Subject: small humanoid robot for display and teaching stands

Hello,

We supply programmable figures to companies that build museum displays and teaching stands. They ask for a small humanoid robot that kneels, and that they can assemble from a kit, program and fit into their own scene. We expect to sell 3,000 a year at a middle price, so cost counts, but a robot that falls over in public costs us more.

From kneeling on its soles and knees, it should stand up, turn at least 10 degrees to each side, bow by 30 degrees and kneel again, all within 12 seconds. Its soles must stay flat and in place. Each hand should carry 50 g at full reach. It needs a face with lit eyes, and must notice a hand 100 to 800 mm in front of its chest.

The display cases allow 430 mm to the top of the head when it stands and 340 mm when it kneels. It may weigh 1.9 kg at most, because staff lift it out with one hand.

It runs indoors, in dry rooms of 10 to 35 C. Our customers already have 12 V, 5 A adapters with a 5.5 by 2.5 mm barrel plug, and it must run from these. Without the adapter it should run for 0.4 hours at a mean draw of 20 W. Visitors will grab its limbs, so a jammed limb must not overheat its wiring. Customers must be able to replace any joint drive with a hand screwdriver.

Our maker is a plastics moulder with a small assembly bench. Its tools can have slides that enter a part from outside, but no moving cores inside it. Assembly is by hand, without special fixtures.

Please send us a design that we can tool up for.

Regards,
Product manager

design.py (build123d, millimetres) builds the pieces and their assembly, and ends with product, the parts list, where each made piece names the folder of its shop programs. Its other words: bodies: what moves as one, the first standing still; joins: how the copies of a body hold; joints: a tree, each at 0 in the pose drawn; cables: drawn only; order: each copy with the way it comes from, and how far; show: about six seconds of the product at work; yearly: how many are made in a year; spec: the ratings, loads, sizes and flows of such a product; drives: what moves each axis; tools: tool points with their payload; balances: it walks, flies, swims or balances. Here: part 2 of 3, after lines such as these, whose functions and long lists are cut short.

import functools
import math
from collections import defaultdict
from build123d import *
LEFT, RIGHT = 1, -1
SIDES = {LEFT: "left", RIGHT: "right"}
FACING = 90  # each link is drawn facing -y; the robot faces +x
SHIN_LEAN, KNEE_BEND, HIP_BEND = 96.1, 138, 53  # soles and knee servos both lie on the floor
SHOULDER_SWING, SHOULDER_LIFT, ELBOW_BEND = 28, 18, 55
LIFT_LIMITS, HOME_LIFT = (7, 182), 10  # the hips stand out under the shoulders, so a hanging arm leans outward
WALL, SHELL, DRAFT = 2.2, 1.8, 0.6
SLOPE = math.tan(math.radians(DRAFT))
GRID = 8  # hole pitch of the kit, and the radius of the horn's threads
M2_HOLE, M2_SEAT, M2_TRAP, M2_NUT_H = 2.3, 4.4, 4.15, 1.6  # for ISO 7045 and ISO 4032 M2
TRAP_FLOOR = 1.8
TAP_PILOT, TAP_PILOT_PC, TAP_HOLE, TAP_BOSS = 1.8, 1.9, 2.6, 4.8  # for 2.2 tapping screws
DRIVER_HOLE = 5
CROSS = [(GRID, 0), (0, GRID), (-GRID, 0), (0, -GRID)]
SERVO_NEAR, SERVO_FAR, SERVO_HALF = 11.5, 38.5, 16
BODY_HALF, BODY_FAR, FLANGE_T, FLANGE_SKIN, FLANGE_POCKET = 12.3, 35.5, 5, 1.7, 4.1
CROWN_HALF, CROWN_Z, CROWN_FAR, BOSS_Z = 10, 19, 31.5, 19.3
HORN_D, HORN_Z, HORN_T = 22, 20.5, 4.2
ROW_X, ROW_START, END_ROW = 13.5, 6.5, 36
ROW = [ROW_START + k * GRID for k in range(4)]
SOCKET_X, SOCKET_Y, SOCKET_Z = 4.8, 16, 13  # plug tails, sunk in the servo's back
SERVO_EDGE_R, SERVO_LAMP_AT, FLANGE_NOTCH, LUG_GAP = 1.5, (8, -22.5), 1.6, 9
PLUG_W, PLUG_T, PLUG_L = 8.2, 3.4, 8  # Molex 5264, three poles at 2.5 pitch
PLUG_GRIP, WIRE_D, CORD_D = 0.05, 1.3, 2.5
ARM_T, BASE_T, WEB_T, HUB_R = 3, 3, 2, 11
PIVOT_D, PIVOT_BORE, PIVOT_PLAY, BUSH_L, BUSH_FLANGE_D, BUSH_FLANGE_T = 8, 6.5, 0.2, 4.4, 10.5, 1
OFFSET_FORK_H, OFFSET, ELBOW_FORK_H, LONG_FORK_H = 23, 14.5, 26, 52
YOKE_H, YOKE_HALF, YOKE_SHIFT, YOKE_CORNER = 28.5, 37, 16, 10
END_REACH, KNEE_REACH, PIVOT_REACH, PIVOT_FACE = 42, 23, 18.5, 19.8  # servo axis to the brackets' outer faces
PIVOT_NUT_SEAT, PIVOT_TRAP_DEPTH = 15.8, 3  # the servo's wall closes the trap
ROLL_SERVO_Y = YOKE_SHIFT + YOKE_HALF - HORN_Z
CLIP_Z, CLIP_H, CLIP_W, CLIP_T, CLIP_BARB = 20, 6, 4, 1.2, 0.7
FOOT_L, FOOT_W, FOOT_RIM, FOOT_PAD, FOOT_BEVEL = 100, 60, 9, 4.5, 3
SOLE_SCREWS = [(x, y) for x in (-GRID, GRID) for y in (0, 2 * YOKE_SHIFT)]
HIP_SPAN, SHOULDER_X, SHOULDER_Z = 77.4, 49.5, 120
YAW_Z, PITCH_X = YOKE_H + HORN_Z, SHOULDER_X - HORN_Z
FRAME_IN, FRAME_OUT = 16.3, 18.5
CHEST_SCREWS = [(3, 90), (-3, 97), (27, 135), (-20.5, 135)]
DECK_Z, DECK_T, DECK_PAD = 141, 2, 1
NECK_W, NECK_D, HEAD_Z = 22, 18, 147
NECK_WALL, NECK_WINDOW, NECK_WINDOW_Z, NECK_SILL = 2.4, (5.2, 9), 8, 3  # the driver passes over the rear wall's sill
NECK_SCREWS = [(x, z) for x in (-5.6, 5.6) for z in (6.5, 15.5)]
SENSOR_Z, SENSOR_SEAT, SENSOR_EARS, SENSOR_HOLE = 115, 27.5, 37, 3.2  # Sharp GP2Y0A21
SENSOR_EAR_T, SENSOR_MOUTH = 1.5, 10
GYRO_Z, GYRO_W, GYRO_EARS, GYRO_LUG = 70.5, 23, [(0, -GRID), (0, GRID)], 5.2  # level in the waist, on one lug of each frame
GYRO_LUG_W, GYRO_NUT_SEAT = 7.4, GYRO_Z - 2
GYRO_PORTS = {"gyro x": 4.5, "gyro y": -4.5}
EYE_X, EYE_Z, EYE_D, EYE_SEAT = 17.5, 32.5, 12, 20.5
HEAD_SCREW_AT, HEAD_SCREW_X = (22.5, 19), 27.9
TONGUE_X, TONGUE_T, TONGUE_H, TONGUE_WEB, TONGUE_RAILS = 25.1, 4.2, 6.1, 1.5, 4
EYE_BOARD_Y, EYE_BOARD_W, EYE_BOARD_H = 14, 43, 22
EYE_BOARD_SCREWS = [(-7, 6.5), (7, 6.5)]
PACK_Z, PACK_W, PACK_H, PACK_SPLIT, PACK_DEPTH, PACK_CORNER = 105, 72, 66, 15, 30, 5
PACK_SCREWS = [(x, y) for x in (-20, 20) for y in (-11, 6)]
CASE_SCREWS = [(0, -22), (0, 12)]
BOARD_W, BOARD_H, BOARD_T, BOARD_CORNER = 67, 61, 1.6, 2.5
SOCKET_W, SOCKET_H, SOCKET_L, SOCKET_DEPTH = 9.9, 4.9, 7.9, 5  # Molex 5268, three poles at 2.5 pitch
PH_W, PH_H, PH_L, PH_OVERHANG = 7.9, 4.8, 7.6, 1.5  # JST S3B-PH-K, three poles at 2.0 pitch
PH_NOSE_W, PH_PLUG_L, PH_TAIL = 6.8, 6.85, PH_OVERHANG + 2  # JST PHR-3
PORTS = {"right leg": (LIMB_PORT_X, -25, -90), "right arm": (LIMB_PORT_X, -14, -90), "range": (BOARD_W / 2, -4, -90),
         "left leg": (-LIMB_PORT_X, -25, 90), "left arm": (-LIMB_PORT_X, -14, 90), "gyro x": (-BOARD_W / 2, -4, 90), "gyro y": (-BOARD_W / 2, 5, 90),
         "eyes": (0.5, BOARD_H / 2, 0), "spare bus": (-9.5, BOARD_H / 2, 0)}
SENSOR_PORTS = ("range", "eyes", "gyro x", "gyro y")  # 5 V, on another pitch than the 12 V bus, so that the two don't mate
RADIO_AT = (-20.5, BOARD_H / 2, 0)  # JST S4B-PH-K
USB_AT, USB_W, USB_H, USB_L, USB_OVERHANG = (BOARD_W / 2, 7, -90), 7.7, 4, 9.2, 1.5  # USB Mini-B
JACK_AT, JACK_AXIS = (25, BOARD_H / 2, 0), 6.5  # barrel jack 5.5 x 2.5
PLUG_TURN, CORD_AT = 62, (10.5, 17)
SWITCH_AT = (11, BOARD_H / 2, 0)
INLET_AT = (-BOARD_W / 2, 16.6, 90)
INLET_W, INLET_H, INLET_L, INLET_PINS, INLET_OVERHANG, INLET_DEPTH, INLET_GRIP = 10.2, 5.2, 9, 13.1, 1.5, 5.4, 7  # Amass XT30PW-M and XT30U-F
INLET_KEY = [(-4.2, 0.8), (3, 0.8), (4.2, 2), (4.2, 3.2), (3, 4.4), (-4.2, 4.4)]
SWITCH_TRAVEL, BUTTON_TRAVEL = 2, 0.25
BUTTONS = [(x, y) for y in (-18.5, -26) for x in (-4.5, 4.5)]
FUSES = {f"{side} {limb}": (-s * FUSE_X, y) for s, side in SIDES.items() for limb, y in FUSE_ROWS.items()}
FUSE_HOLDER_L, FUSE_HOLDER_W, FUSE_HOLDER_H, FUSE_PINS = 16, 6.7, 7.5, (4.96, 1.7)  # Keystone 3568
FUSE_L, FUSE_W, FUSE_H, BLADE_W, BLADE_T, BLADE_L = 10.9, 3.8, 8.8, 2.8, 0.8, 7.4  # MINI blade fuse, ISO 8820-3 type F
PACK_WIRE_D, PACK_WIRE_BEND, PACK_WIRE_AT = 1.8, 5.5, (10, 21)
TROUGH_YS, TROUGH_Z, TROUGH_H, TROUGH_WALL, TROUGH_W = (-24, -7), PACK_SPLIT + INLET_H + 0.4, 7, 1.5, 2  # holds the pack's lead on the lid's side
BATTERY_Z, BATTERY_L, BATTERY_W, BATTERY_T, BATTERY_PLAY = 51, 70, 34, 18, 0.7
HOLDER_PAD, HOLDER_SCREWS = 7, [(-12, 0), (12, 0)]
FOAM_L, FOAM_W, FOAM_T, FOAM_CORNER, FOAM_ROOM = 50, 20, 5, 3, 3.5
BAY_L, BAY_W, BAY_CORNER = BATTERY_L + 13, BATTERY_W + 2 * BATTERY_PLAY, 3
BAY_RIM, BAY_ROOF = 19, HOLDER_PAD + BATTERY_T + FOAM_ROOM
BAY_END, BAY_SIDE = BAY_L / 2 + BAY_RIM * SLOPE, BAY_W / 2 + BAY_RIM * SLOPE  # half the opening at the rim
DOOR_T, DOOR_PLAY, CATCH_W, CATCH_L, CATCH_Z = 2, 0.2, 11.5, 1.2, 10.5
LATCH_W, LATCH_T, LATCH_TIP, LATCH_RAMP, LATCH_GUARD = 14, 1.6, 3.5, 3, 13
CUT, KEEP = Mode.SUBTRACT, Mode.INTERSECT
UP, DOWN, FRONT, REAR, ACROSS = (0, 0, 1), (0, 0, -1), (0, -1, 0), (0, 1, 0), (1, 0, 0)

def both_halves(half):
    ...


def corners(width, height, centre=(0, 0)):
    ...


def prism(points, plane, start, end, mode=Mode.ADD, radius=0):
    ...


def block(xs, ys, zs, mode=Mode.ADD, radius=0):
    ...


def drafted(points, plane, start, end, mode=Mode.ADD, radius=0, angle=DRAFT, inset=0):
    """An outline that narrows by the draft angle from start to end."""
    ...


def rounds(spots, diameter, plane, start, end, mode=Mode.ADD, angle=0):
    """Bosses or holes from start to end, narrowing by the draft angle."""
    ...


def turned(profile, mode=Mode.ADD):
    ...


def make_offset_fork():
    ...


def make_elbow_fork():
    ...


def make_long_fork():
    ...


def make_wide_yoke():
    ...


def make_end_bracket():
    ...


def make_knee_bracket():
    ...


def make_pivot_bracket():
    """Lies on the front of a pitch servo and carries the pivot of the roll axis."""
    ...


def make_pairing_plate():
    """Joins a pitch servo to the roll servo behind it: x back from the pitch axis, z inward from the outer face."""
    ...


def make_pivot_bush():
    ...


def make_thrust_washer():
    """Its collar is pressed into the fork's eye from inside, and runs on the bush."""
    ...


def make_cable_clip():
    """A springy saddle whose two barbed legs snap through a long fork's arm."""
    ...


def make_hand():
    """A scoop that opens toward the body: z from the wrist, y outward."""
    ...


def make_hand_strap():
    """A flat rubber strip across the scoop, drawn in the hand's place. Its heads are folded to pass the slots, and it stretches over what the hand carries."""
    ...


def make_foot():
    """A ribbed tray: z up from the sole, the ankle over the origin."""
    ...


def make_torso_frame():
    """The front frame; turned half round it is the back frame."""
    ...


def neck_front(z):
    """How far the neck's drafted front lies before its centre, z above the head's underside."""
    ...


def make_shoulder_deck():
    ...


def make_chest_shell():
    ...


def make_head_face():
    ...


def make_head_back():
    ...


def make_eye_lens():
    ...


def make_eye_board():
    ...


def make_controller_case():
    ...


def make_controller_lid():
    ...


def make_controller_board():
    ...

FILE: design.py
def latch_windows():
    """The windows in the box's ends in which the door's barbs catch, and through which a finger and a thumb press them."""
    with BuildPart() as windows:
        for way in (1, -1):
            drafted(corners(4, CATCH_W + 3 * DOOR_PLAY, (way * (BAY_END + 1.5), 0)), Plane.XY, CATCH_Z + DOOR_PLAY, 0, angle=-3)
    return windows.part


def make_battery_holder():
    """A box round the pack. At each end a pocket guides one of the door's latches; its back wall locates the pack and stops the latch's travel."""
    plan, rib = corners(BAY_L + 2 * SHELL, BAY_W + 2 * SHELL), 1.4
    back, guide = BATTERY_L / 2 + BATTERY_PLAY, LATCH_W / 2 + DOOR_PLAY
    with BuildPart() as holder:
        drafted(plan, Plane.XY, 0, BAY_RIM, radius=BAY_CORNER, angle=-DRAFT)
        with BuildPart(mode=CUT):
            drafted(plan, Plane.XY, SHELL, BAY_RIM, radius=BAY_CORNER - SHELL, angle=-DRAFT, inset=SHELL * (1 - SLOPE))
            for way in (1, -1):
                pocket = corners(20, 2 * (guide + rib), (way * (back + 10), 0))
                with BuildPart(mode=CUT):
                    drafted(pocket, Plane.XY, SHELL, LATCH_GUARD, radius=rib)
                    drafted(pocket, Plane.XY, SHELL, LATCH_GUARD, CUT, angle=-DRAFT, inset=rib)
                drafted(corners(BATTERY_L - 6, 1.5, (0, way * 9.5)), Plane.XY, SHELL, HOLDER_PAD, CUT, angle=1)
        add(latch_windows(), mode=CUT)
        rounds(HOLDER_SCREWS, 7.8, Plane.XY, SHELL, HOLDER_PAD, angle=1)  # collars keep the pack off the screw heads
        rounds(HOLDER_SCREWS, DRIVER_HOLE, Plane.XY, SHELL, HOLDER_PAD, CUT, -1)
        rounds(HOLDER_SCREWS, TAP_HOLE, Plane.XY, 0, SHELL, CUT)
    return holder.part


def latch_reliefs():
    """The gaps in the door's end walls behind which its latches hang."""
    with BuildPart() as reliefs:
        for way in (1, -1):
            drafted(corners(LATCH_W + 3, 2 * BAY_RIM, (0, BAY_RIM)), Plane.YZ, way * (BAY_END - DOOR_PLAY), way * BAY_L, angle=-3)
    return reliefs.part


def lead_notches():
    """The pack's lead leaves by the upper one of these, whichever way round the door is put on."""
    with BuildPart() as notches:
        for way in (1, -1):
            drafted(corners(5, 6, (way * (2.3 - BAY_END), way * BAY_SIDE)), Plane.XY, BAY_RIM, BAY_RIM + 6, angle=3)
    return notches.part


def make_battery_door():
    """A stiff tray that sits on the box's rim. Its two latches lie sunk inside the box's ends, and both must be pressed at once to free it."""
    plan, face = corners(2 * (BAY_END + SHELL), 2 * (BAY_SIDE + SHELL)), BAY_END - DOOR_PLAY
    inner, barb, taper = face - LATCH_T, BAY_END + CATCH_L, (BAY_ROOF - LATCH_TIP) * SLOPE
    with BuildPart() as door:
        drafted(plan, Plane.XY, BAY_RIM, BAY_ROOF + DOOR_T, radius=BAY_CORNER)
        fillet(door.edges().group_by(Axis.Z)[-1], 1.5)
        drafted(plan, Plane.XY, BAY_RIM, BAY_ROOF, CUT, BAY_CORNER - SHELL, inset=SHELL)
        add([latch_reliefs(), lead_notches()], mode=CUT)
        with BuildPart():
            prism([(face, BAY_ROOF), (face, LATCH_TIP), (inner + taper, LATCH_TIP), (inner, BAY_ROOF - 1.5), (inner - 0.8, BAY_ROOF)], Plane.XZ, -LATCH_W, LATCH_W)
            prism(both_halves([(LATCH_W / 2 - taper, LATCH_TIP), (LATCH_W / 2, BAY_ROOF)]), Plane.YZ, 0, BAY_L, KEEP)
            prism([(face, LATCH_TIP), (barb, LATCH_TIP + LATCH_RAMP), (barb, CATCH_Z), (face, CATCH_Z)], Plane.XZ, -CATCH_W / 2, CATCH_W / 2)
            mirror(about=Plane.YZ)
    return door.part


def make_battery_pad():
    """Presses the pack into its box, and gives way as the cells swell."""
    with BuildPart() as pad:
        prism(corners(FOAM_L, FOAM_W), Plane.XY, 0, FOAM_T, radius=FOAM_CORNER)
    return pad.part


# ================================================================ bought units and standard parts
def plug_pocket(plane, centre, start, end, width=PLUG_W):
    """The keyed opening of a three- or four-pole socket."""
    prism(corners(width, PLUG_T, centre), plane, start, end, CUT)
    prism(corners(2.2, 1, (centre[0], centre[1] + PLUG_T / 2)), plane, start, end, CUT)


def make_servo_case():
    """z along the output toward the horn; the case reaches toward -y."""
    holes = [(way * ROW_X, -d) for way in (1, -1) for d in ROW]
    flange = both_halves([(10.9, -SERVO_FAR), (11.6, -34), (SERVO_HALF, -33.4), (SERVO_HALF, -3.4), (BODY_HALF - 1, -1)])
    with BuildPart() as case:
        block((-BODY_HALF, BODY_HALF), (-BODY_FAR, SERVO_NEAR), (-SERVO_HALF, SERVO_HALF))
        fillet(case.edges().filter_by(Axis.Z).group_by(Axis.Y)[-1], 6)
        chamfer(case.edges().filter_by(Axis.Z).group_by(Axis.Y)[0], 1.5)
        fillet([edge for face in case.faces().filter_by(Plane.XY) for edge in face.edges()], SERVO_EDGE_R)
        for way in (1, -1):
            face, under, skin = way * SERVO_HALF, way * (SERVO_HALF - FLANGE_T), way * (SERVO_HALF - FLANGE_SKIN)
            with BuildPart(mode=CUT):  # seams of the three-part case
                block((-20, 20), (-40, 20), (under - way * 0.8, under - way * 0.4))
                block((0.3 - BODY_HALF, BODY_HALF - 0.3), (0.3 - BODY_FAR, SERVO_NEAR - 0.3), (-20, 20), CUT, 6)
            prism(flange, Plane.XY, under, face)
            with BuildSketch(Plane.XY.offset(skin)):  # nut pockets, open toward the edge
                with Locations(*[Location((x, y, 0), (0, 0, 180 * (x < 0))) for x, y in holes], *[Location((x, -END_ROW, 0), (0, 0, -90)) for x in (-GRID, GRID)]):
                    RegularPolygon(FLANGE_POCKET / 2, 6, major_radius=False)
                    Rectangle(5, FLANGE_POCKET, align=(Align.MIN, Align.CENTER))
            extrude(amount=-way * (M2_NUT_H + 0.1), mode=CUT)
            rounds(holes + [(-GRID, -END_ROW), (GRID, -END_ROW)], M2_HOLE, Plane.XY, face, under + way * 0.5, CUT)
        with BuildSketch() as notches:  # the flanges are notched between the nut pockets, and end in two lugs
            with Locations(*[(way * SERVO_HALF, -d - GRID / 2) for way in (1, -1) for d in ROW[:-1]]):
                Rectangle(2 * FLANGE_NOTCH, FLANGE_NOTCH)
            with Locations((0, -SERVO_FAR)):
                Rectangle(LUG_GAP, 2 * (SERVO_FAR - END_ROW))
        extrude(notches.sketch, amount=SERVO_HALF, both=True, mode=CUT)
        drafted(corners(2 * CROWN_HALF, CROWN_FAR - 11.5, (0, -(CROWN_FAR + 11.5) / 2)), Plane.XY, SERVO_HALF, CROWN_Z, radius=2.5, angle=20)
        block((-7, 7), (-26, -18), (CROWN_Z - 0.2, CROWN_Z), CUT, 1)  # label field
        drafted(corners(2 * CROWN_HALF, 20), Plane.XY, -SERVO_HALF, -CROWN_Z, radius=5, angle=15)
        for x in (-7.5, 7.5):  # the leads leave between these pads
            drafted(corners(5, 6, (x, 3 - CROWN_FAR)), Plane.XY, -SERVO_HALF, -CROWN_Z, angle=15)
        rounds([(0, 0)], 15, Plane.XY, -CROWN_Z, -BOSS_Z)
        rounds([(0, 0)], 3, Plane.XY, -BOSS_Z, 7 - BOSS_Z, CUT)
        rounds([(0, 0)], PIVOT_D + 0.1, Plane.XY, SERVO_HALF, 6, CUT)
        prism([(-12, -SERVO_HALF), (-13, 2 - SOCKET_Z), (-19, 2 - SOCKET_Z), (-24, -SERVO_HALF)], Plane.YZ, -9.8, 9.8, CUT)  # socket well
        rounds([SERVO_LAMP_AT], 2, Plane.XY, -SERVO_HALF, 3 - SERVO_HALF, CUT)  # status lamp
        for x in (-SOCKET_X, SOCKET_X):
            plug_pocket(Plane.XY, (x, -SOCKET_Y), -SOCKET_Z, PLUG_L - SOCKET_Z)
    return case.part


def make_servo_horn():
    with BuildPart() as horn:
        turned([(0, 6), (PIVOT_D / 2, 6), (PIVOT_D / 2, HORN_Z - HORN_T), (HORN_D / 2, HORN_Z - HORN_T), (HORN_D / 2, HORN_Z - 0.4), (HORN_D / 2 - 0.4, HORN_Z),
                (3.2, HORN_Z), (3.2, HORN_Z - 2), (2.6, HORN_Z - 2), (2.2, HORN_Z - 0.3), (0, HORN_Z - 0.3)])
        rounds(CROSS, 2, Plane.XY, HORN_Z, HORN_Z - HORN_T, CUT)
    return horn.part


def pan_screw(d, length, head, height, point):
    with BuildPart() as screw:
        turned([(0, -length), (d / 2 - min(point, 0.9), -length), (d / 2, point - length), (d / 2, 0), (head / 2, 0), (head / 2, 0.5 * height), (0.32 * head, height), (0, height)])
        for size in ((0.52 * head, 0.13 * head), (0.13 * head, 0.52 * head)):
            prism(corners(*size), Plane.XY, 0.4 * height, height, CUT)
    return screw.part


def hex_nut(d, flats, height):
    with BuildPart() as nut:
        with BuildSketch():
            RegularPolygon(flats / 2, 6, major_radius=False)
            Circle(d / 2, mode=CUT)
        extrude(amount=height)
    return nut.part


def make_frame_screw():
    return pan_screw(2, 6, 4, 1.6, 0.25)


def make_pivot_screw():
    return pan_screw(3, 10, 5.6, 2.4, 0.35)


def make_roll_screw():
    return pan_screw(3, 12, 5.6, 2.4, 0.35)


def make_short_screw():
    return pan_screw(2.2, 6.5, 4.2, 1.8, 1.75)


def make_shell_screw():
    return pan_screw(2.2, 9.5, 4.2, 1.8, 1.75)


def make_frame_nut():
    return hex_nut(2, 4, M2_NUT_H)


def make_pivot_nut():
    return hex_nut(3, 5.5, 2.4)


def make_lead_plug():
    """The wires leave at the origin toward +z; the key lies toward +y."""
    with BuildPart() as plug:
        prism(corners(PLUG_W + PLUG_GRIP, PLUG_T + PLUG_GRIP), Plane.XY, -PLUG_L, 0)
        chamfer(plug.edges().group_by(Axis.Z)[0], 0.3)
        prism(corners(2, 0.8, (0, PLUG_T / 2)), Plane.XY, -PLUG_L, 0)
    return plug.part


def make_lead_socket():
    """Like all parts on a board's edge, it stands on z = 0 with that edge at y = 0, and faces +y."""
    with BuildPart() as socket:
        block((-SOCKET_W / 2, SOCKET_W / 2), (-SOCKET_L, 0), (0, SOCKET_H))
        plug_pocket(Plane.XZ, (0, SOCKET_H / 2), 0, SOCKET_DEPTH)
    return socket.part


def make_sensor_plug():
    with BuildPart() as plug:
        prism(corners(PH_NOSE_W + PLUG_GRIP, PLUG_T + PLUG_GRIP), Plane.XY, -PH_PLUG_L, 0)
        chamfer(plug.edges().group_by(Axis.Z)[0], 0.3)
        prism(corners(2, 0.8, (0, PLUG_T / 2)), Plane.XY, -PH_PLUG_L, 0)
        prism(corners(7.8, 4.5), Plane.XY, -1, 0)
    return plug.part


def ph_header(poles):
    wider = 2 * (poles - 3)
    with BuildPart() as socket:
        prism(corners(PH_W + wider, PH_L, (0, PH_OVERHANG - PH_L / 2)), Plane.XY, 0, PH_H)
        plug_pocket(Plane.XZ, (0, PH_H / 2), -PH_OVERHANG, PH_PLUG_L - PH_TAIL, PH_NOSE_W + wider)
    return socket.part


def make_sensor_socket():
    return ph_header(3)


def make_radio_socket():
    return ph_header(4)


def make_eye_lamp():
    with BuildPart() as lamp:
        prism(corners(3.5, 2.8), Plane.XY, 0, 1.9)
    return lamp.part


def make_usb_socket():
    with BuildPart() as socket:
        block((-USB_W / 2, USB_W / 2), (USB_OVERHANG - USB_L, USB_OVERHANG), (0, USB_H))
        prism(both_halves([(2.9, 0.45), (2.9, 1.5), (3.45, 2.2), (3.45, 3.55)]), Plane.XZ, -USB_OVERHANG, 6 - USB_OVERHANG, CUT)
        block((-2.6, 2.6), (USB_OVERHANG - 6, USB_OVERHANG - 1), (1.6, 2.6))  # tongue
    return socket.part


def make_battery_socket():
    with BuildPart() as socket:
        block((-INLET_W / 2, INLET_W / 2), (INLET_OVERHANG - INLET_L, INLET_OVERHANG), (0, INLET_H))
        prism(corners(13.3, 3, (0, INLET_OVERHANG - 3.1)), Plane.XY, 0, 2)  # ears of the two holding pins
        for x in (-2.5, 2.5):
            block((x - 0.8, x + 0.8), (INLET_OVERHANG - INLET_PINS - 0.8, INLET_OVERHANG - INLET_L), (0, 3.4))
        prism(INLET_KEY, Plane.XZ, -INLET_OVERHANG, INLET_DEPTH - INLET_OVERHANG, CUT)
    return socket.part


def make_battery_plug():
    with BuildPart() as plug:
        prism([(x + math.copysign(PLUG_GRIP / 2, x), z) for x, z in INLET_KEY], Plane.XZ, -INLET_OVERHANG, INLET_DEPTH - INLET_OVERHANG)
        prism(corners(INLET_W, INLET_H, (0, INLET_H / 2)), Plane.XZ, -INLET_OVERHANG - INLET_GRIP, -INLET_OVERHANG, radius=0.8)
    return plug.part


def make_supply_jack():
    with BuildPart() as jack:
        block((-4.5, 4.5), (-14, 0), (0, 11))
        rounds([(0, JACK_AXIS)], 5.5, Plane.XZ, 0, 9, CUT)
        rounds([(0, JACK_AXIS)], 2.5, Plane.XZ, 1, 9)
    return jack.part


def make_supply_plug():
    """An angled barrel plug: the barrel points to -y, the cord leaves toward +z."""
    with BuildPart() as plug:
        prism([(5, -5), (16, -5), (15.5, 15), (5.5, 15)], Plane.YZ, -5, 5)
        fillet(plug.edges(), 2.5)
        rounds([(0, 0)], 9, Plane.XZ, -2.7, -10)
        rounds([(0, CORD_AT[0])], 4.6, Plane.XY, 15, CORD_AT[1], angle=15)
        rounds([(0, 0)], 5.5 + PLUG_GRIP, Plane.XZ, -3, 9)
        rounds([(0, 0)], 2.5, Plane.XZ, 0.5, 9, CUT)
    return plug.part


def make_power_switch():
    with BuildPart() as switch:
        block((-4.3, 4.3), (-4.9, -0.5), (0, 4.7))
        block((-SWITCH_TRAVEL, SWITCH_TRAVEL), (-3.5, 0), (1.35, 3.45), CUT)
    return switch.part


def make_switch_slider():
    with BuildPart() as slider:
        block((0, SWITCH_TRAVEL), (-3.45, 4), (1.4, 3.4))
    return slider.part


def make_push_button():
    with BuildPart() as button:
        prism(corners(6, 6), Plane.XY, 0, 3.5)
        rounds([(0, 0)], 3.6, Plane.XY, 1, 3.5, CUT)
    return button.part


def make_button_stem():
    with BuildPart() as stem:
        rounds([(0, 0)], 3.5, Plane.XY, 1 + BUTTON_TRAVEL, 17)
    return stem.part


def fuse_blades(grip=0):
    with BuildPart() as blades:
        for way in (1, -1):
            prism(corners(BLADE_W, BLADE_T - grip, (way * (FUSE_L - BLADE_W) / 2, 0)), Plane.XY, FUSE_HOLDER_H - BLADE_L, FUSE_HOLDER_H)
    return blades.part


def make_fuse_holder():
    with BuildPart() as holder:
        prism(corners(FUSE_HOLDER_L, FUSE_HOLDER_W), Plane.XY, 0, FUSE_HOLDER_H)
        add(fuse_blades(PLUG_GRIP), mode=CUT)
    return holder.part


def make_limb_fuse():
    with BuildPart() as fuse:
        prism(corners(FUSE_L, FUSE_W), Plane.XY, FUSE_HOLDER_H, FUSE_HOLDER_H + FUSE_H, radius=0.8)
        add(fuse_blades())
    return fuse.part


def make_battery():
    with BuildPart() as battery:
        prism(corners(BATTERY_L, BATTERY_W), Plane.XY, 0, BATTERY_T, radius=3)
        fillet(battery.edges().filter_by(Plane.XY), 2)
    return battery.part


def make_range_sensor():
    """z forward from the ears' front face, y up."""
    ears = [(way * SENSOR_EARS / 2, 0) for way in (1, -1)]
    with BuildPart() as sensor:
        with BuildSketch():
            SlotCenterToCenter(SENSOR_EARS, 7.5)
        extrude(amount=-SENSOR_EAR_T)
        block((-14.75, 14.75), (-5.6, 7), (-SENSOR_EAR_T, 4.5))
        block((-14.75, 14.75), (-5.6, 4.6), (4.5, 11.5))
        block((-6.6, 6.6), (4, 7.6), (0, 10.5))
        block((-5, 5), (7, SENSOR_MOUTH), (-SENSOR_EAR_T, PH_H - SENSOR_EAR_T))  # its JST PH socket: 1 signal, 2 ground, 3 supply
        plug_pocket(Plane.XZ, (0, PH_H / 2 - SENSOR_EAR_T), -SENSOR_MOUTH, PH_PLUG_L - PH_TAIL + PH_OVERHANG - SENSOR_MOUTH, PH_NOSE_W)
        for x in (-10, 10):
            rounds([(x, -0.5)], 7.5, Plane.XY, 11.5, 10, CUT)
            rounds([(x, -0.5)], 6, Plane.XY, 10, 11.2, angle=50)
        block((-4.5, 4.5), (-3.5, 2.5), (10.8, 11.5), CUT)
        rounds(ears, SENSOR_HOLE, Plane.XY, -2, 0, CUT)
    return sensor.part


def gyro_socket(name):
    return Pos(GYRO_W / 2 - PH_OVERHANG, GYRO_PORTS[name], BOARD_T) * Rot(0, 0, -90)


def make_gyro():
    """It senses turning about its x and y. Its mounting holes and sockets are assumed."""
    with BuildPart() as gyro:
        prism(corners(GYRO_W, GYRO_W), Plane.XY, 0, BOARD_T, radius=2)
        prism(corners(5, 5, (-6, 0)), Plane.XY, BOARD_T, 2 * BOARD_T)
        for name in GYRO_PORTS:
            add(gyro_socket(name) * ph_header(3))
        rounds(GYRO_EARS, TAP_HOLE, Plane.XY, 0, BOARD_T, CUT)
    return gyro.part


# ================================================================ placing
PLACES, BODIES = defaultdict(list), defaultdict(list, torso=[])
JOINS, JOINTS, DRIVES, CABLES, SERVOS = [], [], [], [], {}


def at(link, origin=(0, 0, 0), z=UP, y=REAR):
    """A place on a link, by its origin and the ways that its z and y point."""
    return link * Location(Plane(origin, x_dir=Vector(y).cross(Vector(z)), z_dir=z))


def point(place, xyz=(0, 0, 0)):
    return [round(v, 3) for v in (place * Pos(*xyz)).position]


def heading(place, way=UP):
    return [round(v, 6) for v in (place * Pos(*way)).position - place.position]


def put(piece, body, place):
    PLACES[piece].append(place)
    BODIES[body].append(f"{piece}-{len(PLACES[piece])}")
    return BODIES[body][-1]


def step(copies, place, way=UP, travel=12):
    return {"put": copies, "from": heading(place, way), "travel": travel}


def fasten(piece, body, place, spots, z, way=1, travel=10):
    """Screws or nuts that bear on the level z and come from above (1) or below (-1)."""
    return step([put(piece, body, at(place, (*spot, z), (0, 0, way))) for spot in spots], place, (0, 0, way), travel)


def group(name, steps):
    return {"group": name, "steps": steps}


class Servo:
    """One driven axis: the case rides on one body, the horn on the other."""

    def __init__(self, name, place, body, horn_body, fork):
        self.name, self.place, self.body, self.horn_body = name, place, body, horn_body
        self.horn_place = at(Pos(), place.position, heading(place), heading(fork, REAR))
        self.copies = [put("Servo case", body, place), put("Servo horn", horn_body, self.horn_place)]
        self.nuts, self.sockets = defaultdict(list), (1, -1)
        SERVOS[name] = self

    def axis(self, on, moves, axis, limits, posed, after=None):
        """limits count from the upright stance; "after" unfolds the kneeling robot far enough for the whole range."""
        JOINTS.append({"name": self.name, "type": "hinge", "on": on, "moves": moves, "at": point(self.place), "axis": axis, "range": [limit - posed for limit in limits],
                       **({"after": after} if after else {})})
        DRIVES.append({"joint": self.name, "by": self.copies, "rated": 0.3, "peak": 1.5, "speed": 354, "brake": False})

    def bolt(self, holes, faces=(1, -1)):
        """Screws through a bracket's ears into nuts in the flanges."""
        for face in faces:
            for x, y in holes:
                way, flats = (FRONT, ACROSS) if y == -END_ROW else ((math.copysign(1, x), 0, 0), REAR)
                self.nuts[way].append(put("Frame nut", self.body, at(self.place, (x, y, face * (SERVO_HALF - FLANGE_SKIN)), (0, 0, -face), flats)))
        return [fasten("Frame screw", self.body, self.place, holes, face * (SERVO_HALF + WALL), face) for face in faces]

    def socket(self, hand):
        return at(self.place, (hand * SOCKET_X, -SOCKET_Y, -SOCKET_Z), DOWN)

    def loaded(self):
        """The servo with its nuts and plugs, before a frame covers them."""
        plugs = [put("Lead plug", self.body, self.socket(hand)) for hand in self.sockets]
        JOINS.extend([plug, self.copies[0], "press"] for plug in plugs)
        return group(f"{self.name} servo", [{"put": self.copies}, *[step(nuts, self.place, way, 6) for way, nuts in self.nuts.items()], step(plugs, self.place, DOWN, 16)])

    def horn_screws(self):
        return fasten("Frame screw", self.horn_body, self.horn_place, CROSS, HORN_Z + WALL)

    def washer(self, fork, span=2 * HORN_Z):
        """The washer is pressed into the fork before the servo goes between its arms."""
        place = at(self.place, (0, 0, HORN_Z - span), DOWN)
        JOINS.append([put("Thrust washer", self.horn_body, place), next(copy for copy in BODIES[self.horn_body] if copy.startswith(fork)), "press"])
        return step([JOINS[-1][0]], place, DOWN, 5)

    def pivot(self, seat=BOSS_Z, screw="Pivot screw"):
        """The fork is screwed to the horn; bush and screw follow opposite."""
        return [self.horn_screws(), fasten("Pivot bush", self.body, self.place, [(0, 0)], -seat, -1),
                fasten(screw, self.body, self.place, [(0, 0)], -seat - BUSH_L - BUSH_FLANGE_T, -1, 15)]


def back_to_back(name, body, place, upper, lower):
    """Two bases screwed together: heads in the upper piece, nuts trapped in the lower."""
    return group(name, [{"put": [put(upper, body, place)]}, step([put(lower, body, at(place, z=DOWN))], place, DOWN),
                        fasten("Frame nut", body, place, CROSS, -TRAP_FLOOR, -1, 4) if lower != "Hand" else
                        step([put("Frame nut", body, at(place, (x, y, -TRAP_FLOOR - y * SLOPE), DOWN, ACROSS)) for x, y in CROSS], place, FRONT, 25),
                        fasten("Frame screw", body, place, CROSS, WALL)])


def side_holes(way, rows=(0, 2)):
    return [(way * ROW_X, -ROW[k]) for k in rows]


def facing(servo, link, way):
    """Which of a servo's two rows of holes lies that way on the link."""
    return round(Vector(heading(servo.place, ACROSS)).dot(Vector(heading(link, way))))


def servo_pair(name, body, link, up, pitch, roll):
    """A hip or ankle block: the pitch servo in front of the roll servo, two plates and the pivot bracket."""
    near, level = (0, 0, up), -up * ROW[1]
    plates = [at(link, (way * (SERVO_HALF + WALL), 0, level), (-way, 0, 0), (0, 0, -way)) for way in (1, -1)]
    bracket = at(link, (0, -PIVOT_REACH, level), REAR, near)
    screws = [*pitch.bolt(side_holes(1) + side_holes(-1)), *roll.bolt(side_holes(1) + side_holes(-1), (1,))]
    return [pitch.loaded(), roll.loaded(),
            group(f"{name} pivot", [{"put": [put("Pivot bracket", body, bracket)]}, fasten("Pivot nut", body, bracket, [(0, ROW[1])], PIVOT_REACH - PIVOT_NUT_SEAT)]),
            {"put": [f"@{pitch.name} servo"]}, step([f"@{name} pivot"], link, FRONT),
            *[step([put("Pairing plate", body, plate)], plate, DOWN) for plate in plates], *screws[:2],
            step([f"@{roll.name} servo"], link, near, 50), screws[2]]


FOOT = Rot(0, 0, FACING) * Pos(0, 0, FOOT_PAD + YOKE_H)
SHIN = FOOT * Rot(SHIN_LEAN, 0, 0)
KNEE = SHIN * Pos(0, OFFSET, LONG_FORK_H + KNEE_REACH)
THIGH = KNEE * Rot(-KNEE_BEND, 0, 0) * Pos(0, -OFFSET, LONG_FORK_H + OFFSET_FORK_H)
TORSO = THIGH * Rot(HIP_BEND, 0, 0)
SHOULDER = {s: TORSO * Pos(s * SHOULDER_X, 0, SHOULDER_Z) * Rot(-SHOULDER_SWING, 0, 0) for s in SIDES}
UPPER_ARM = {s: SHOULDER[s] * Pos(s * OFFSET_FORK_H, 0, -OFFSET) * Rot(0, -s * SHOULDER_LIFT, 0) for s in SIDES}
FOREARM = {s: UPPER_ARM[s] * Pos(0, 0, -END_REACH - ELBOW_FORK_H) * Rot(0, s * ELBOW_BEND, 0) for s in SIDES}
HEAD = TORSO * Pos(0, 0, HEAD_Z)
PACK = at(TORSO, (0, FRAME_OUT, PACK_Z), REAR, UP)
HOLDER = at(TORSO, (0, FRAME_OUT, BATTERY_Z), REAR, UP)
SENSOR = at(TORSO, (0, -SENSOR_SEAT, SENSOR_Z), FRONT, UP)
SENSOR_SOCKET = SENSOR * Pos(0, SENSOR_MOUTH - PH_OVERHANG, -SENSOR_EAR_T)
GYRO = TORSO * Pos(0, 0, GYRO_Z)
EYE_BOARD = at(HEAD, (0, -EYE_BOARD_Y + BOARD_T, EYE_Z), FRONT, UP)
EYE_SOCKET = EYE_BOARD * Pos(0, -EYE_BOARD_H / 2, BOARD_T) * Rot(0, 0, 180)


def leg_links(s):
    return [link * Pos(s * HIP_SPAN / 2, 0, 0) for link in (TORSO, THIGH, KNEE, SHIN, FOOT)]


def leg(s):
    """The steps that build a leg and hang it on its yaw servo."""
    side, inward = SIDES[s], (-s, 0, 0)
    hip, thigh, knee, shin, foot = leg_links(s)
    yoke_body, hip_body, thigh_body, shin_body, ankle_body, foot_body = [f"{side} {link}" for link in ("hip yoke", "hip block", "thigh", "shin", "ankle block", "foot")]
    hip_yoke, foot_yoke = at(hip, (0, YOKE_SHIFT, YOKE_H), DOWN, ACROSS), at(foot, (0, YOKE_SHIFT, -YOKE_H), UP, ACROSS)
    thigh_base, shin_base, sole = at(thigh, (0, 0, -LONG_FORK_H)), at(shin, (0, 0, LONG_FORK_H)), at(foot, (0, 0, -YOKE_H - FOOT_PAD))

    yaw = Servo(f"{side} hip yaw", at(hip, (0, 0, YAW_Z), DOWN, (s, 0, 0)), "torso", yoke_body, hip_yoke)
    hip_roll = Servo(f"{side} hip roll", at(hip, (0, ROLL_SERVO_Y, 0), REAR, UP), hip_body, yoke_body, hip_yoke)
    hip_pitch = Servo(f"{side} hip pitch", at(hip, z=inward, y=UP), hip_body, thigh_body, thigh)
    knee_servo = Servo(f"{side} knee", at(knee, z=inward), shin_body, thigh_body, thigh)
    ankle_pitch = Servo(f"{side} ankle pitch", at(foot, z=inward, y=DOWN), ankle_body, shin_body, shin)
    ankle_roll = Servo(f"{side} ankle roll", at(foot, (0, ROLL_SERVO_Y, 0), REAR, DOWN), ankle_body, foot_body, foot_yoke)
    hands_up = {f"{name} shoulder pitch": 100 for name in SIDES.values()}
    straight = hands_up | {f"{side} knee": -KNEE_BEND}
    apart = hands_up | {f"{SIDES[-s]} hip roll": 30}
    yaw.axis("torso", yoke_body, heading(hip, (0, 0, s)), (-45, 45), 0, apart)
    hip_roll.axis(yoke_body, hip_body, heading(hip, (0, -s, 0)), (-10, 45), 0, apart | straight | {f"{side} hip pitch": -HIP_BEND})
    hip_pitch.axis(hip_body, thigh_body, heading(TORSO, (-1, 0, 0)), (-25, 100), HIP_BEND, straight)
    knee_servo.axis(thigh_body, shin_body, heading(TORSO, ACROSS), (0, KNEE_BEND), KNEE_BEND, hands_up)
    ankle_pitch.axis(shin_body, ankle_body, heading(TORSO, (-1, 0, 0)), (-25, 100), SHIN_LEAN, straight)  # at 28 back the shin meets the roll servo
    ankle_roll.axis(ankle_body, foot_body, heading(foot, (0, -s, 0)), (-25, 25), 0, straight | {f"{side} ankle pitch": -SHIN_LEAN})

    ankle_roll.sockets = [facing(ankle_roll, foot, (s, 0, 0))]  # the chain ends here
    roll_pivot = (ROLL_SERVO_Y + PIVOT_FACE, "Roll screw")
    knee_screws = knee_servo.bolt(side_holes(facing(knee_servo, knee, DOWN)))

    def clip(body, fork):
        place = at(fork[0], (s * (HORN_Z + ARM_T), 0, fork[1] * CLIP_Z), (s, 0, 0), UP)
        JOINS.append([put("Cable clip", body, place), next(copy for copy in BODIES[body] if copy.startswith("Long fork")), "snap"])
        return step([JOINS[-1][0]], place)

    lower = [*servo_pair(f"{side} ankle", ankle_body, foot, -1, ankle_pitch, ankle_roll),
             group(foot_body, [{"put": [put("Foot", foot_body, sole)]}, step([put("Wide yoke", foot_body, foot_yoke)], foot),
                               fasten("Frame nut", foot_body, sole, SOLE_SCREWS, FOOT_PAD - TRAP_FLOOR, -1), fasten("Frame screw", foot_body, sole, SOLE_SCREWS, FOOT_PAD + WALL),
                               ankle_roll.washer("Wide yoke", 2 * YOKE_HALF)]),
             step([f"@{foot_body}"], foot, DOWN, 30), *ankle_roll.pivot(*roll_pivot),
             group(shin_body, [back_to_back(f"{side} shin frame", shin_body, shin_base, "Knee bracket", "Long fork"), {"put": [f"@{side} shin frame"]}, clip(shin_body, (shin_base, -1)),
                               ankle_pitch.washer("Long fork"), knee_servo.loaded(), step([f"@{knee_servo.name} servo"], shin, UP, 15), *knee_screws]),
             step([f"@{shin_body}"], foot, UP, 55), *ankle_pitch.pivot(),
             group(thigh_body, [back_to_back(f"{side} thigh frame", thigh_body, at(thigh_base, z=DOWN), "Offset fork", "Long fork"), {"put": [f"@{side} thigh frame"]},
                                knee_servo.washer("Offset fork"), hip_pitch.washer("Long fork")]),
             step([f"@{thigh_body}"], foot, UP, 40), *knee_servo.pivot(), clip(thigh_body, (thigh_base, 1)),
             group(hip_body, servo_pair(f"{side} hip", hip_body, hip, 1, hip_pitch, hip_roll)), step([f"@{hip_body}"], hip, UP, 60), *hip_pitch.pivot()]
    return ([step([put("Wide yoke", yoke_body, hip_yoke)], hip, DOWN), yaw.horn_screws(), hip_roll.washer("Wide yoke", 2 * YOKE_HALF)],
            [group(f"{side} leg", lower), step([f"@{side} leg"], hip, DOWN, 30), *hip_roll.pivot(*roll_pivot)])

def arm(s):
    """The steps that build an arm and hang it on its pitch servo."""
    side, outward = SIDES[s], (s, 0, 0)
    shoulder_body, upper_body, fore_body = [f"{side} {link}" for link in ("shoulder", "upper arm", "forearm")]
    fork = at(SHOULDER[s], z=outward, y=DOWN)
    upper_base, wrist = [at(link[s], (0, 0, -END_REACH), UP, outward) for link in (UPPER_ARM, FOREARM)]

    pitch = Servo(f"{side} shoulder pitch", at(TORSO, (s * PITCH_X, 0, SHOULDER_Z), outward, UP), "torso", shoulder_body, fork)
    roll = Servo(f"{side} shoulder roll", at(UPPER_ARM[s], z=FRONT, y=UP), upper_body, shoulder_body, fork)
    elbow = Servo(f"{side} elbow", at(FOREARM[s], z=FRONT, y=UP), fore_body, upper_body, upper_base)
    straight = {f"{side} elbow": -ELBOW_BEND}
    pitch.axis("torso", shoulder_body, heading(TORSO, (-1, 0, 0)), (-150, 150), SHOULDER_SWING, straight | {f"{side} shoulder roll": LIFT_LIMITS[0] - SHOULDER_LIFT})
    roll.axis(shoulder_body, upper_body, heading(SHOULDER[s], (0, -s, 0)), LIFT_LIMITS, SHOULDER_LIFT, straight | {f"{side} shoulder pitch": -SHOULDER_SWING})
    elbow.axis(upper_body, fore_body, heading(SHOULDER[s], (0, s, 0)), (-100, 100), ELBOW_BEND, {f"{side} shoulder pitch": 60})
    elbow.sockets = [facing(elbow, FOREARM[s], (-s, 0, 0))]  # the chain ends here

    def link(servo, base, end):
        screws = servo.bolt([(-GRID, -END_ROW), (GRID, -END_ROW)])
        return [servo.loaded(), {"put": [f"@{servo.name} servo"]}, back_to_back(f"{servo.body} frame", servo.body, base, "End bracket", end),
                step([f"@{servo.body} frame"], base, DOWN), *screws]

    upper, fore = link(roll, upper_base, "Elbow fork"), link(elbow, wrist, "Hand")
    palm = at(wrist, z=DOWN)
    JOINS.append([put("Hand strap", fore_body, palm), next(copy for copy in BODIES[fore_body] if copy.startswith("Hand-")), "snap"])
    fore.append(step([JOINS[-1][0]], palm, ACROSS, 40))
    return [step([put("Offset fork", shoulder_body, fork)], fork), pitch.horn_screws(), roll.washer("Offset fork"),
            group(f"{side} arm", [*upper, elbow.washer("Elbow fork"), group(fore_body, fore), step([f"@{fore_body}"], UPPER_ARM[s], DOWN, 35), *elbow.pivot()]),
            step([f"@{side} arm"], fork, UP, 35), *roll.pivot()]


def on_board(mouth):
    return PACK * Pos(*mouth[:2], PACK_SPLIT) * Rot(0, 0, mouth[2])


def plugged(socket, sensor):
    return at(socket, (0, PH_TAIL, PH_H / 2) if sensor else (0, PLUG_L - SOCKET_DEPTH, SOCKET_H / 2), REAR, UP)


def plug_in(socket, place, sensor):
    JOINS.append([put("Sensor plug" if sensor else "Lead plug", "torso", plugged(place, sensor)), socket, "press"])
    return step([JOINS[-1][0]], place, REAR, 6)


def soldered(board, parts):
    copies = [put(piece, "torso", place) for piece, place in parts]
    JOINS.extend([copy, board, "solder"] for copy in copies)
    return [{"put": [board]}, step(copies, parts[0][1])]


def trunk():
    """Two frames round four servos and the gyro. The chest is screwed to the front frame first, while that lies open."""
    yaws, pitches = [[SERVOS[f"{side} {axis}"] for side in SIDES.values()] for axis in ("hip yaw", "shoulder pitch")]
    yaw_screws = [s for servo in yaws for s in servo.bolt(side_holes(1, (2, 3)) + side_holes(-1, (2, 3)))]
    pitch_screws = [s for servo in pitches for s in servo.bolt(side_holes(1, (0, 3)) + side_holes(-1, (0, 3)), (1,))]
    front = at(TORSO, (0, -FRAME_OUT, 0), FRONT, UP)

    def frame(name, place):
        nut = at(place, (*GYRO_EARS[0], GYRO_NUT_SEAT), DOWN, ACROSS)
        return group(name, [{"put": [put("Torso frame", "torso", place)]}, step([put("Frame nut", "torso", nut)], place, REAR, 8)])

    return [
        frame("front frame", TORSO), frame("back frame", TORSO * Rot(0, 0, 180)),
        group("sensor", [{"put": [put("Range sensor", "torso", SENSOR)]}, plug_in("Range sensor-1", SENSOR_SOCKET, True)]),
        {"put": [put("Chest shell", "torso", TORSO)]}, step(["@sensor"], SENSOR, DOWN, 25),
        fasten("Short screw", "torso", SENSOR, [(way * SENSOR_EARS / 2, 0) for way in (1, -1)], -SENSOR_EAR_T, -1),
        step(["@front frame"], front, DOWN), fasten("Shell screw", "torso", front, CHEST_SCREWS, -WALL, -1),
        *[s for servo in yaws for s in (servo.loaded(), step([f"@{servo.name} servo"], TORSO, REAR))],
        step(["@back frame"], PACK), *yaw_screws,
        group("gyro", [{"put": [put("Gyro", "torso", GYRO)]}, *[plug_in("Gyro-1", GYRO * gyro_socket(name), True) for name in GYRO_PORTS]]),
        step(["@gyro"], GYRO, ACROSS, 50), fasten("Frame screw", "torso", GYRO, GYRO_EARS, BOARD_T),
        *[s for servo in pitches for s in (servo.loaded(), step([f"@{servo.name} servo"], TORSO, UP, 65))], *pitch_screws,
        step([put("Shoulder deck", "torso", TORSO)], TORSO), fasten("Shell screw", "torso", TORSO, [(0, -ROW_X), (0, ROW_X)], DECK_Z + DECK_PAD),
        step([put("Controller case", "torso", PACK)], PACK), fasten("Shell screw", "torso", PACK, CASE_SCREWS, SHELL),
        step([put("Battery holder", "torso", HOLDER)], HOLDER), fasten("Short screw", "torso", HOLDER, HOLDER_SCREWS, SHELL)]


def head():
    face = put("Head face", "torso", HEAD)
    lenses = [put("Eye lens", "torso", at(HEAD, (way * EYE_X, -EYE_SEAT, EYE_Z), FRONT, UP)) for way in (1, -1)]
    JOINS.extend([lens, face, "glue"] for lens in lenses)
    lamps = [("Eye lamp", EYE_BOARD * Pos(way * EYE_X, 0, BOARD_T)) for way in (1, -1)]
    nuts = [put("Frame nut", "torso", at(HEAD, (way * (TONGUE_X - TONGUE_WEB), *HEAD_SCREW_AT), (-way, 0, 0), UP)) for way in (1, -1)]
    return [group("face", [{"put": [face]}, step(lenses, HEAD, REAR, 50),
                           group("eyes", [*soldered(put("Eye board", "torso", EYE_BOARD), [("Eye socket", EYE_SOCKET), *lamps]), plug_in("Eye socket-1", EYE_SOCKET, True)]),
                           step(["@eyes"], HEAD, REAR, 50),
                           fasten("Shell screw", "torso", EYE_BOARD, EYE_BOARD_SCREWS, 0, -1), step(nuts, HEAD, REAR, 8)]),
            step(["@face"], HEAD, FRONT, 40), *[fasten("Shell screw", "torso", at(HEAD, z=REAR, y=UP), [(x, z)], NECK_WALL - neck_front(z)) for x, z in NECK_SCREWS],
            step([put("Head back", "torso", HEAD)], HEAD, REAR, 16),
            *[fasten("Head screw", "torso", at(HEAD, (0, *HEAD_SCREW_AT), ACROSS), [(0, 0)], way * HEAD_SCREW_X, way) for way in (1, -1)]]


def battery_bay():
    """The pack is laid in, and the door is pushed on until both latches snap."""
    door, pad = put("Battery door", "torso", HOLDER), put("Battery pad", "torso", HOLDER * Pos(0, 0, BAY_ROOF - FOAM_T))
    JOINS.extend([[pad, door, "glue"], [door, "Battery holder-1", "snap"]])
    return [step([put("Battery", "torso", HOLDER * Pos(0, 0, HOLDER_PAD))], HOLDER, UP, 35), group("door", [{"put": [door]}, step([pad], HOLDER, DOWN, 30)]),
            step(["@door"], HOLDER, UP, 25)]


def backpack():
    parts = [*[("Sensor socket" if name in SENSOR_PORTS else "Lead socket", on_board(mouth)) for name, mouth in PORTS.items()], ("Supply jack", on_board(JACK_AT)),
             ("Power switch", on_board(SWITCH_AT)), ("Battery socket", on_board(INLET_AT)), ("Radio socket", on_board(RADIO_AT)), ("USB socket", on_board(USB_AT)),
             *[("Push button", on_board((*spot, 0))) for spot in BUTTONS], *[("Fuse holder", on_board((*spot, 0))) for spot in FUSES.values()]]
    fuses = [put("Limb fuse", "torso", on_board((*spot, 0))) for spot in FUSES.values()]
    JOINS.extend([fuse, f"Fuse holder-{k}", "press"] for k, fuse in enumerate(fuses, 1))
    JOINS.extend([["Supply plug-1", "Supply jack-1", "press"], ["Battery plug-1", "Battery socket-1", "press"]])
    steps = soldered(put("Controller board", "torso", PACK * Pos(0, 0, PACK_SPLIT - BOARD_T)), parts)
    sockets = dict(zip(PORTS, steps[-1]["put"]))
    controls = [("power switch", "Switch slider", on_board(SWITCH_AT), (-1, 0, 0), SWITCH_TRAVEL),
                *[(f"key {k + 1}", "Button stem", on_board((*spot, 0)), DOWN, BUTTON_TRAVEL) for k, spot in enumerate(BUTTONS)]]
    for name, piece, place, way, travel in controls:
        steps[-1]["put"].append(put(piece, name, place))
        JOINTS.append({"name": name, "type": "slide", "on": "torso", "moves": name, "at": point(place, (0, 0, 2.4)), "axis": heading(place, way), "range": [0, travel]})
    return [group("controller", [*steps, step(fuses, PACK)]), step(["@controller"], PACK),
            step([put("Controller lid", "torso", PACK)], PACK, UP, 20), fasten("Shell screw", "torso", PACK, PACK_SCREWS, PACK_SPLIT + SHELL, 1, 25),
            *battery_bay(),
            *[plug_in(sockets[name], on_board(mouth), name in SENSOR_PORTS) for name, mouth in PORTS.items() if name != "spare bus"],
            step([put("Battery plug", "torso", on_board(INLET_AT))], on_board(INLET_AT), REAR),
            step([put("Supply plug", "torso", SUPPLY_PLUG)], on_board(JACK_AT), REAR, 15)]


SUPPLY_PLUG = on_board(JACK_AT) * Pos(0, 0, JACK_AXIS) * Rot(0, PLUG_TURN, 0)
LEGS, ARMS = [leg(s) for s in SIDES], [arm(s) for s in SIDES]
ORDER = [*trunk(), *LEGS[0][0], *LEGS[1][0], *LEGS[0][1], *LEGS[1][1], *ARMS[0], *ARMS[1], *head(), *backpack()]


# ================================================================ leads
CHANNEL = [(3.9, -20.5, -17.6), (2.4, -29, -17.7)]  # between the pads on a servo's back, under the fork's arm
TURN_OUT = [*CHANNEL, (2.4, -33.6, -22.3)]  # and outward, beyond the sweep of an offset fork


def via(body, link, s, *spots, flat=ACROSS):
    """Waypoints on a link, x counted outward on side s; the ribbon lies square to "flat"."""
    return [{"body": body, "at": Vector(point(link, (s * x, y, z))), "flat": Vector(heading(link, flat))} for x, y, z in spots]


def tail(body, place):
    return [{"body": body, "at": place.position, "out": Vector(heading(place)), "row": Vector(heading(place, ACROSS))}]


def outlet(name, link, way, channel=()):
    """The plug in that servo's socket which lies the given way, and its lead along the channel in the servo's back."""
    servo = SERVOS[name]
    hand = facing(servo, link, way)
    return tail(servo.body, servo.socket(hand)) + via(servo.body, servo.place, hand, *channel[:2], flat=UP) + via(servo.body, servo.place, hand, *channel[2:], flat=REAR)


def lead(start, middle, end, wires=3, d=WIRE_D, pitch=2.5):
    """A ribbon of wires from plug to plug, pole 1 to pole 1; where that takes a half twist, it lies in the longest free span."""
    stations, rows = start + middle + end[::-1], []
    for k, station in enumerate(stations):
        if "out" in station:
            along, row = station["out"] * (-1 if k else 1), station["row"] * pitch
        else:
            along = ((stations[k + 1]["at"] - station["at"]).normalized() + (station["at"] - stations[k - 1]["at"]).normalized()).normalized()
            row = station["flat"].cross(along)
            row = (row if row.length > 0.6 else rows[-1][1] - along * rows[-1][1].dot(along)).normalized() * d
        rows.append((along, -row if rows and row.dot(rows[-1][1]) < 0 else row))
    if rows[-1][1].dot(stations[-1]["row"]) < 0:
        twist = max(range(1, len(rows) - 1), key=lambda k: min((stations[k]["at"] - stations[k + way]["at"]).length for way in (1, -1)))
        rows[twist:] = [(along, -row if k else along.cross(row)) for k, (along, row) in enumerate(rows[twist:])]
    for wire in range(wires):
        CABLES.append({"d": d, "finish": "black rubber", "through": [[station["body"], list(station["at"] + row * (wire - (wires - 1) / 2)), list(along)]
                                                                     for station, (along, row) in zip(stations, rows)]})


def port(name):
    return tail("torso", plugged(on_board(PORTS[name]), name in SENSOR_PORTS))


def wire_leg(s):
    side = SIDES[s]
    hip, thigh, knee, shin, foot = leg_links(s)
    outward, inward = (s, 0, 0), (-s, 0, 0)
    lead(port(f"{side} leg"), via("torso", TORSO, s, (45, 32, 80), (48, 19, 76), (42, 8, 73), (29, 4.8, 71.5), flat=UP), outlet(f"{side} hip yaw", hip, REAR))
    lead(outlet(f"{side} hip yaw", hip, FRONT),
         via("torso", TORSO, s, (29, -4.8, 71.5), (44, -2, 71), flat=UP) + via("torso", TORSO, s, (54, 8, 62), (58, 16, 44))
         + via(f"{side} hip yoke", hip, s, (19, 28, 21), (8, 30, 17), (-12, 32, 17), flat=UP) + via(f"{side} hip block", hip, s, (-23, 35, 0), (-20, 33, -28))
         + via(f"{side} hip block", hip, s, (-16.5, 20, -35.5), (-10.5, 14, -37.5), flat=REAR), outlet(f"{side} hip roll", hip, inward, CHANNEL))
    for name, link, up in (("hip", hip, 1), ("ankle", foot, -1)):
        body = f"{side} {name} block"
        lead(outlet(f"{side} {name} roll", link, outward, CHANNEL),
             via(body, link, s, (10, 14.4, -36.5 * up), (16.6, 12.8, -37.5 * up), flat=REAR) + via(body, link, s, (18, 4, -37 * up)), outlet(f"{side} {name} pitch", link, FRONT, CHANNEL))
    lead(outlet(f"{side} hip pitch", hip, REAR),
         via(f"{side} hip block", hip, s, (19.2, 10, -15.2), (19.3, 19, -14), (20, 24, -14), (25, 27.5, -14), (30, 24, -14.5), (30.5, 16, -15))
         + via(f"{side} thigh", thigh, s, (28, 9, -14), (25.5, 0, -27), (25.5, 0, -37), (27.5, 1, -55))
         + via(f"{side} shin", knee, s, (30, 0, -7), (29, -16, -1), (28, -29.5, 2.4)), outlet(f"{side} knee", knee, UP, TURN_OUT))
    lead(outlet(f"{side} knee", knee, DOWN, TURN_OUT),
         via(f"{side} shin", knee, s, (28, -32, -9), (28, -24, -23)) + via(f"{side} shin", shin, s, (25.5, -1, 37), (25.5, 0, 27), (28, -3, 13))
         + via(f"{side} ankle block", foot, s, (28, 3, -13), (27, 18, -7), (21.5, 25, 5), (19.3, 19, 13.5), (19.2, 10, 15.2)), outlet(f"{side} ankle pitch", foot, REAR))


def wire_arm(s):
    side, upper, fore = SIDES[s], UPPER_ARM[s], FOREARM[s]
    outward, inward = (s, 0, 0), (-s, 0, 0)
    lead(port(f"{side} arm"), via("torso", TORSO, s, (47, 31, 90), (51, 16, 82), (43, 5, 78.5), (17, 2.4, 77.5), flat=UP) + via("torso", TORSO, s, (10.8, 2.4, 83)), outlet(f"{side} shoulder pitch", TORSO, REAR, CHANNEL))
    lead(outlet(f"{side} shoulder pitch", TORSO, FRONT, CHANNEL),
         via("torso", TORSO, s, (10.8, -2.4, 83)) + via("torso", TORSO, s, (17, -2.4, 77.5), (44, -1, 77), flat=UP) + via("torso", TORSO, s, (54, 14, 84), (56, 40, 99), (61, 64, 86), (67, 71, 63), (72, 52, 56))
         + via(f"{side} upper arm", upper, s, (3, 38, -30), flat=UP), outlet(f"{side} shoulder roll", upper, outward, TURN_OUT))
    lead(outlet(f"{side} shoulder roll", upper, inward, TURN_OUT),
         via(f"{side} upper arm", upper, 1, (1 - 2 * s, 28, -39), (8, 35 - 3 * s, -56), flat=REAR) + via(f"{side} forearm", fore, 1, (3 - 3 * s, 31 - 4 * s, -12 + 2 * s), flat=REAR), outlet(f"{side} elbow", fore, inward))


def wire_battery():
    """Each wire turns up inside the battery box, leaves by the door's notch, lies in the lid's trough and loops into the XT30 plug."""
    (y, z), bend, loop, half = PACK_WIRE_AT, PACK_WIRE_BEND, PACK_WIRE_BEND + 0.5, math.sqrt(0.5)
    end, trough, plug = -BATTERY_L / 2, -PACK_W / 2 - 0.7, INLET_AT[0] - INLET_OVERHANG - INLET_GRIP
    for layer, pole in ((0, INLET_AT[1] - 2.5), (PACK_WIRE_D, INLET_AT[1] + 2.5)):
        level = TROUGH_Z + TROUGH_WALL + TROUGH_W / 2 + layer
        way = [(HOLDER, (end, y, z + layer), (-1, 0, 0)), (HOLDER, (end - bend * half, y + bend * (1 - half), z + layer), (-half, half, 0)), (HOLDER, (end - bend, y + bend, z + layer), REAR),
               *[(PACK, (trough, v, level), REAR) for v in TROUGH_YS]]
        tail_plane = PACK * Pos(plug, pole, PACK_SPLIT + INLET_H / 2) * Rot(-20, 0, 0)
        way += [(tail_plane, (-loop, -loop, 0), REAR), (tail_plane, (-loop * half, loop * (half - 1), 0), (half, half, 0)), (tail_plane, (0, 0, 0), ACROSS)]
        CABLES.append({"d": PACK_WIRE_D, "finish": "black rubber", "through": [["torso", point(link, spot), heading(link, along)] for link, spot, along in way]})


def wire_torso():
    for name, y in GYRO_PORTS.items():
        z = PACK_Z + PORTS[name][1]
        lead(port(name), via("torso", TORSO, 1, (45, 33, z - 6), (50, 20, z - 20)) + via("torso", TORSO, 1, (44, 2 * y + 3, 75.5), (26, y, 74.8), flat=UP),
             tail("torso", plugged(GYRO * gyro_socket(name), True)), pitch=2)
    lead(port("range"), via("torso", TORSO, RIGHT, (45, 33, 95), (50, 20, 81)) + via("torso", TORSO, RIGHT, (44, -4, 75.5), (14, -8, 76), (5, -7, 77.5), flat=UP)
         + via("torso", TORSO, 1, (0, -6, 84), (0, -6, 91), (0, -6, 100)) + via("torso", TORSO, 1, (0, -7, 117), flat=REAR) + via("torso", TORSO, 1, (0, -17, 126.5), (0, -24.3, 131), flat=UP),
         tail("torso", plugged(SENSOR_SOCKET, True)), pitch=2)
    lead(port("eyes"), via("torso", HEAD, 1, (0, 31.5, -3.6), (5.5, 18, -4), (5.5, 12.2, -2.1), flat=UP) + via("torso", HEAD, 1, (5.5, 9.8, 3.2), flat=REAR) + via("torso", HEAD, 1, (1, 4, 7.5), (0, -10, 8), flat=UP),
         tail("torso", plugged(EYE_SOCKET, True)), pitch=2)
    lead(tail("torso", SUPPLY_PLUG * Pos(0, *CORD_AT)), via("torso", TORSO, 1, (-49, 46, 136), (-45, 49, 108), (-16, 56, 70), (10, 64, 20)),
         tail("right foot", at(FOOT, (15, 72, CORD_D / 2 - FOOT_PAD - YOKE_H))), wires=1, d=CORD_D)


for limb_side in SIDES:
    wire_leg(limb_side)
    wire_arm(limb_side)
wire_torso()
wire_battery()

if __name__ == "__main__":
    offset_fork = make_offset_fork()
    elbow_fork = make_elbow_fork()
    long_fork = make_long_fork()
    wide_yoke = make_wide_yoke()
    end_bracket = make_end_bracket()
    knee_bracket = make_knee_bracket()
    pivot_bracket = make_pivot_bracket()
    pairing_plate = make_pairing_plate()
    hand = make_hand()
    hand_strap = make_hand_strap()
    foot = make_foot()
    torso_frame = make_torso_frame()
    pivot_bush = make_pivot_bush()
    cable_clip = make_cable_clip()
    shoulder_deck = make_shoulder_deck()
    chest_shell = make_chest_shell()
    head_face = make_head_face()
    head_back = make_head_back()
    eye_lens = make_eye_lens()
    eye_board = make_eye_board()
    controller_case = make_controller_case()
    controller_lid = make_controller_lid()
    controller_board = make_controller_board()
    battery_holder = make_battery_holder()
    battery_door = make_battery_door()
    battery_pad = make_battery_pad()
    servo_case = make_servo_case()
    servo_horn = make_servo_horn()
    frame_screw = make_frame_screw()
    frame_nut = make_frame_nut()
    pivot_screw = make_pivot_screw()
    roll_screw = make_roll_screw()
    pivot_nut = make_pivot_nut()
    thrust_washer = make_thrust_washer()
    shell_screw = make_shell_screw()
    short_screw = make_short_screw()
    sensor_socket = make_sensor_socket()
    sensor_plug = make_sensor_plug()
    lead_socket = make_lead_socket()
    eye_lamp = make_eye_lamp()
    radio_socket = make_radio_socket()
    usb_socket = make_usb_socket()
    battery_socket = make_battery_socket()
    battery_plug = make_battery_plug()
    supply_jack = make_supply_jack()
    supply_plug = make_supply_plug()
    power_switch = make_power_switch()
    push_button = make_push_button()
    switch_slider = make_switch_slider()
    button_stem = make_button_stem()
    fuse_holder = make_fuse_holder()
    limb_fuse = make_limb_fuse()
    battery = make_battery()
    range_sensor = make_range_sensor()
    gyro = make_gyro()
    lead_plug = make_lead_plug()
    assembly = Compound(children=[
        *[place * offset_fork for place in PLACES["Offset fork"]],  # Offset fork
        *[place * elbow_fork for place in PLACES["Elbow fork"]],  # Elbow fork
        *[place * long_fork for place in PLACES["Long fork"]],  # Long fork
        *[place * wide_yoke for place in PLACES["Wide yoke"]],  # Wide yoke
        *[place * end_bracket for place in PLACES["End bracket"]],  # End bracket
        *[place * knee_bracket for place in PLACES["Knee bracket"]],  # Knee bracket
        *[place * pivot_bracket for place in PLACES["Pivot bracket"]],  # Pivot bracket
        *[place * pairing_plate for place in PLACES["Pairing plate"]],  # Pairing plate
        *[place * hand for place in PLACES["Hand"]],  # Hand
        *[place * hand_strap for place in PLACES["Hand strap"]],  # Hand strap
        *[place * foot for place in PLACES["Foot"]],  # Foot
        *[place * torso_frame for place in PLACES["Torso frame"]],  # Torso frame
        *[place * pivot_bush for place in PLACES["Pivot bush"]],  # Pivot bush
        *[place * cable_clip for place in PLACES["Cable clip"]],  # Cable clip
        *[place * shoulder_deck for place in PLACES["Shoulder deck"]],  # Shoulder deck
        *[place * chest_shell for place in PLACES["Chest shell"]],  # Chest shell
        *[place * head_face for place in PLACES["Head face"]],  # Head face
        *[place * head_back for place in PLACES["Head back"]],  # Head back
        *[place * eye_lens for place in PLACES["Eye lens"]],  # Eye lens
        *[place * eye_board for place in PLACES["Eye board"]],  # Eye board
        *[place * controller_case for place in PLACES["Controller case"]],  # Controller case
        *[place * controller_lid for place in PLACES["Controller lid"]],  # Controller lid
        *[place * controller_board for place in PLACES["Controller board"]],  # Controller board
        *[place * battery_holder for place in PLACES["Battery holder"]],  # Battery holder
        *[place * battery_door for place in PLACES["Battery door"]],  # Battery door
        *[place * battery_pad for place in PLACES["Battery pad"]],  # Battery pad
        *[place * servo_case for place in PLACES["Servo case"]],  # Servo case
        *[place * servo_horn for place in PLACES["Servo horn"]],  # Servo horn
        *[place * frame_screw for place in PLACES["Frame screw"]],  # Frame screw
        *[place * frame_nut for place in PLACES["Frame nut"]],  # Frame nut
        *[place * pivot_screw for place in PLACES["Pivot screw"]],  # Pivot screw
        *[place * roll_screw for place in PLACES["Roll screw"]],  # Roll screw
        *[place * pivot_nut for place in PLACES["Pivot nut"]],  # Pivot nut
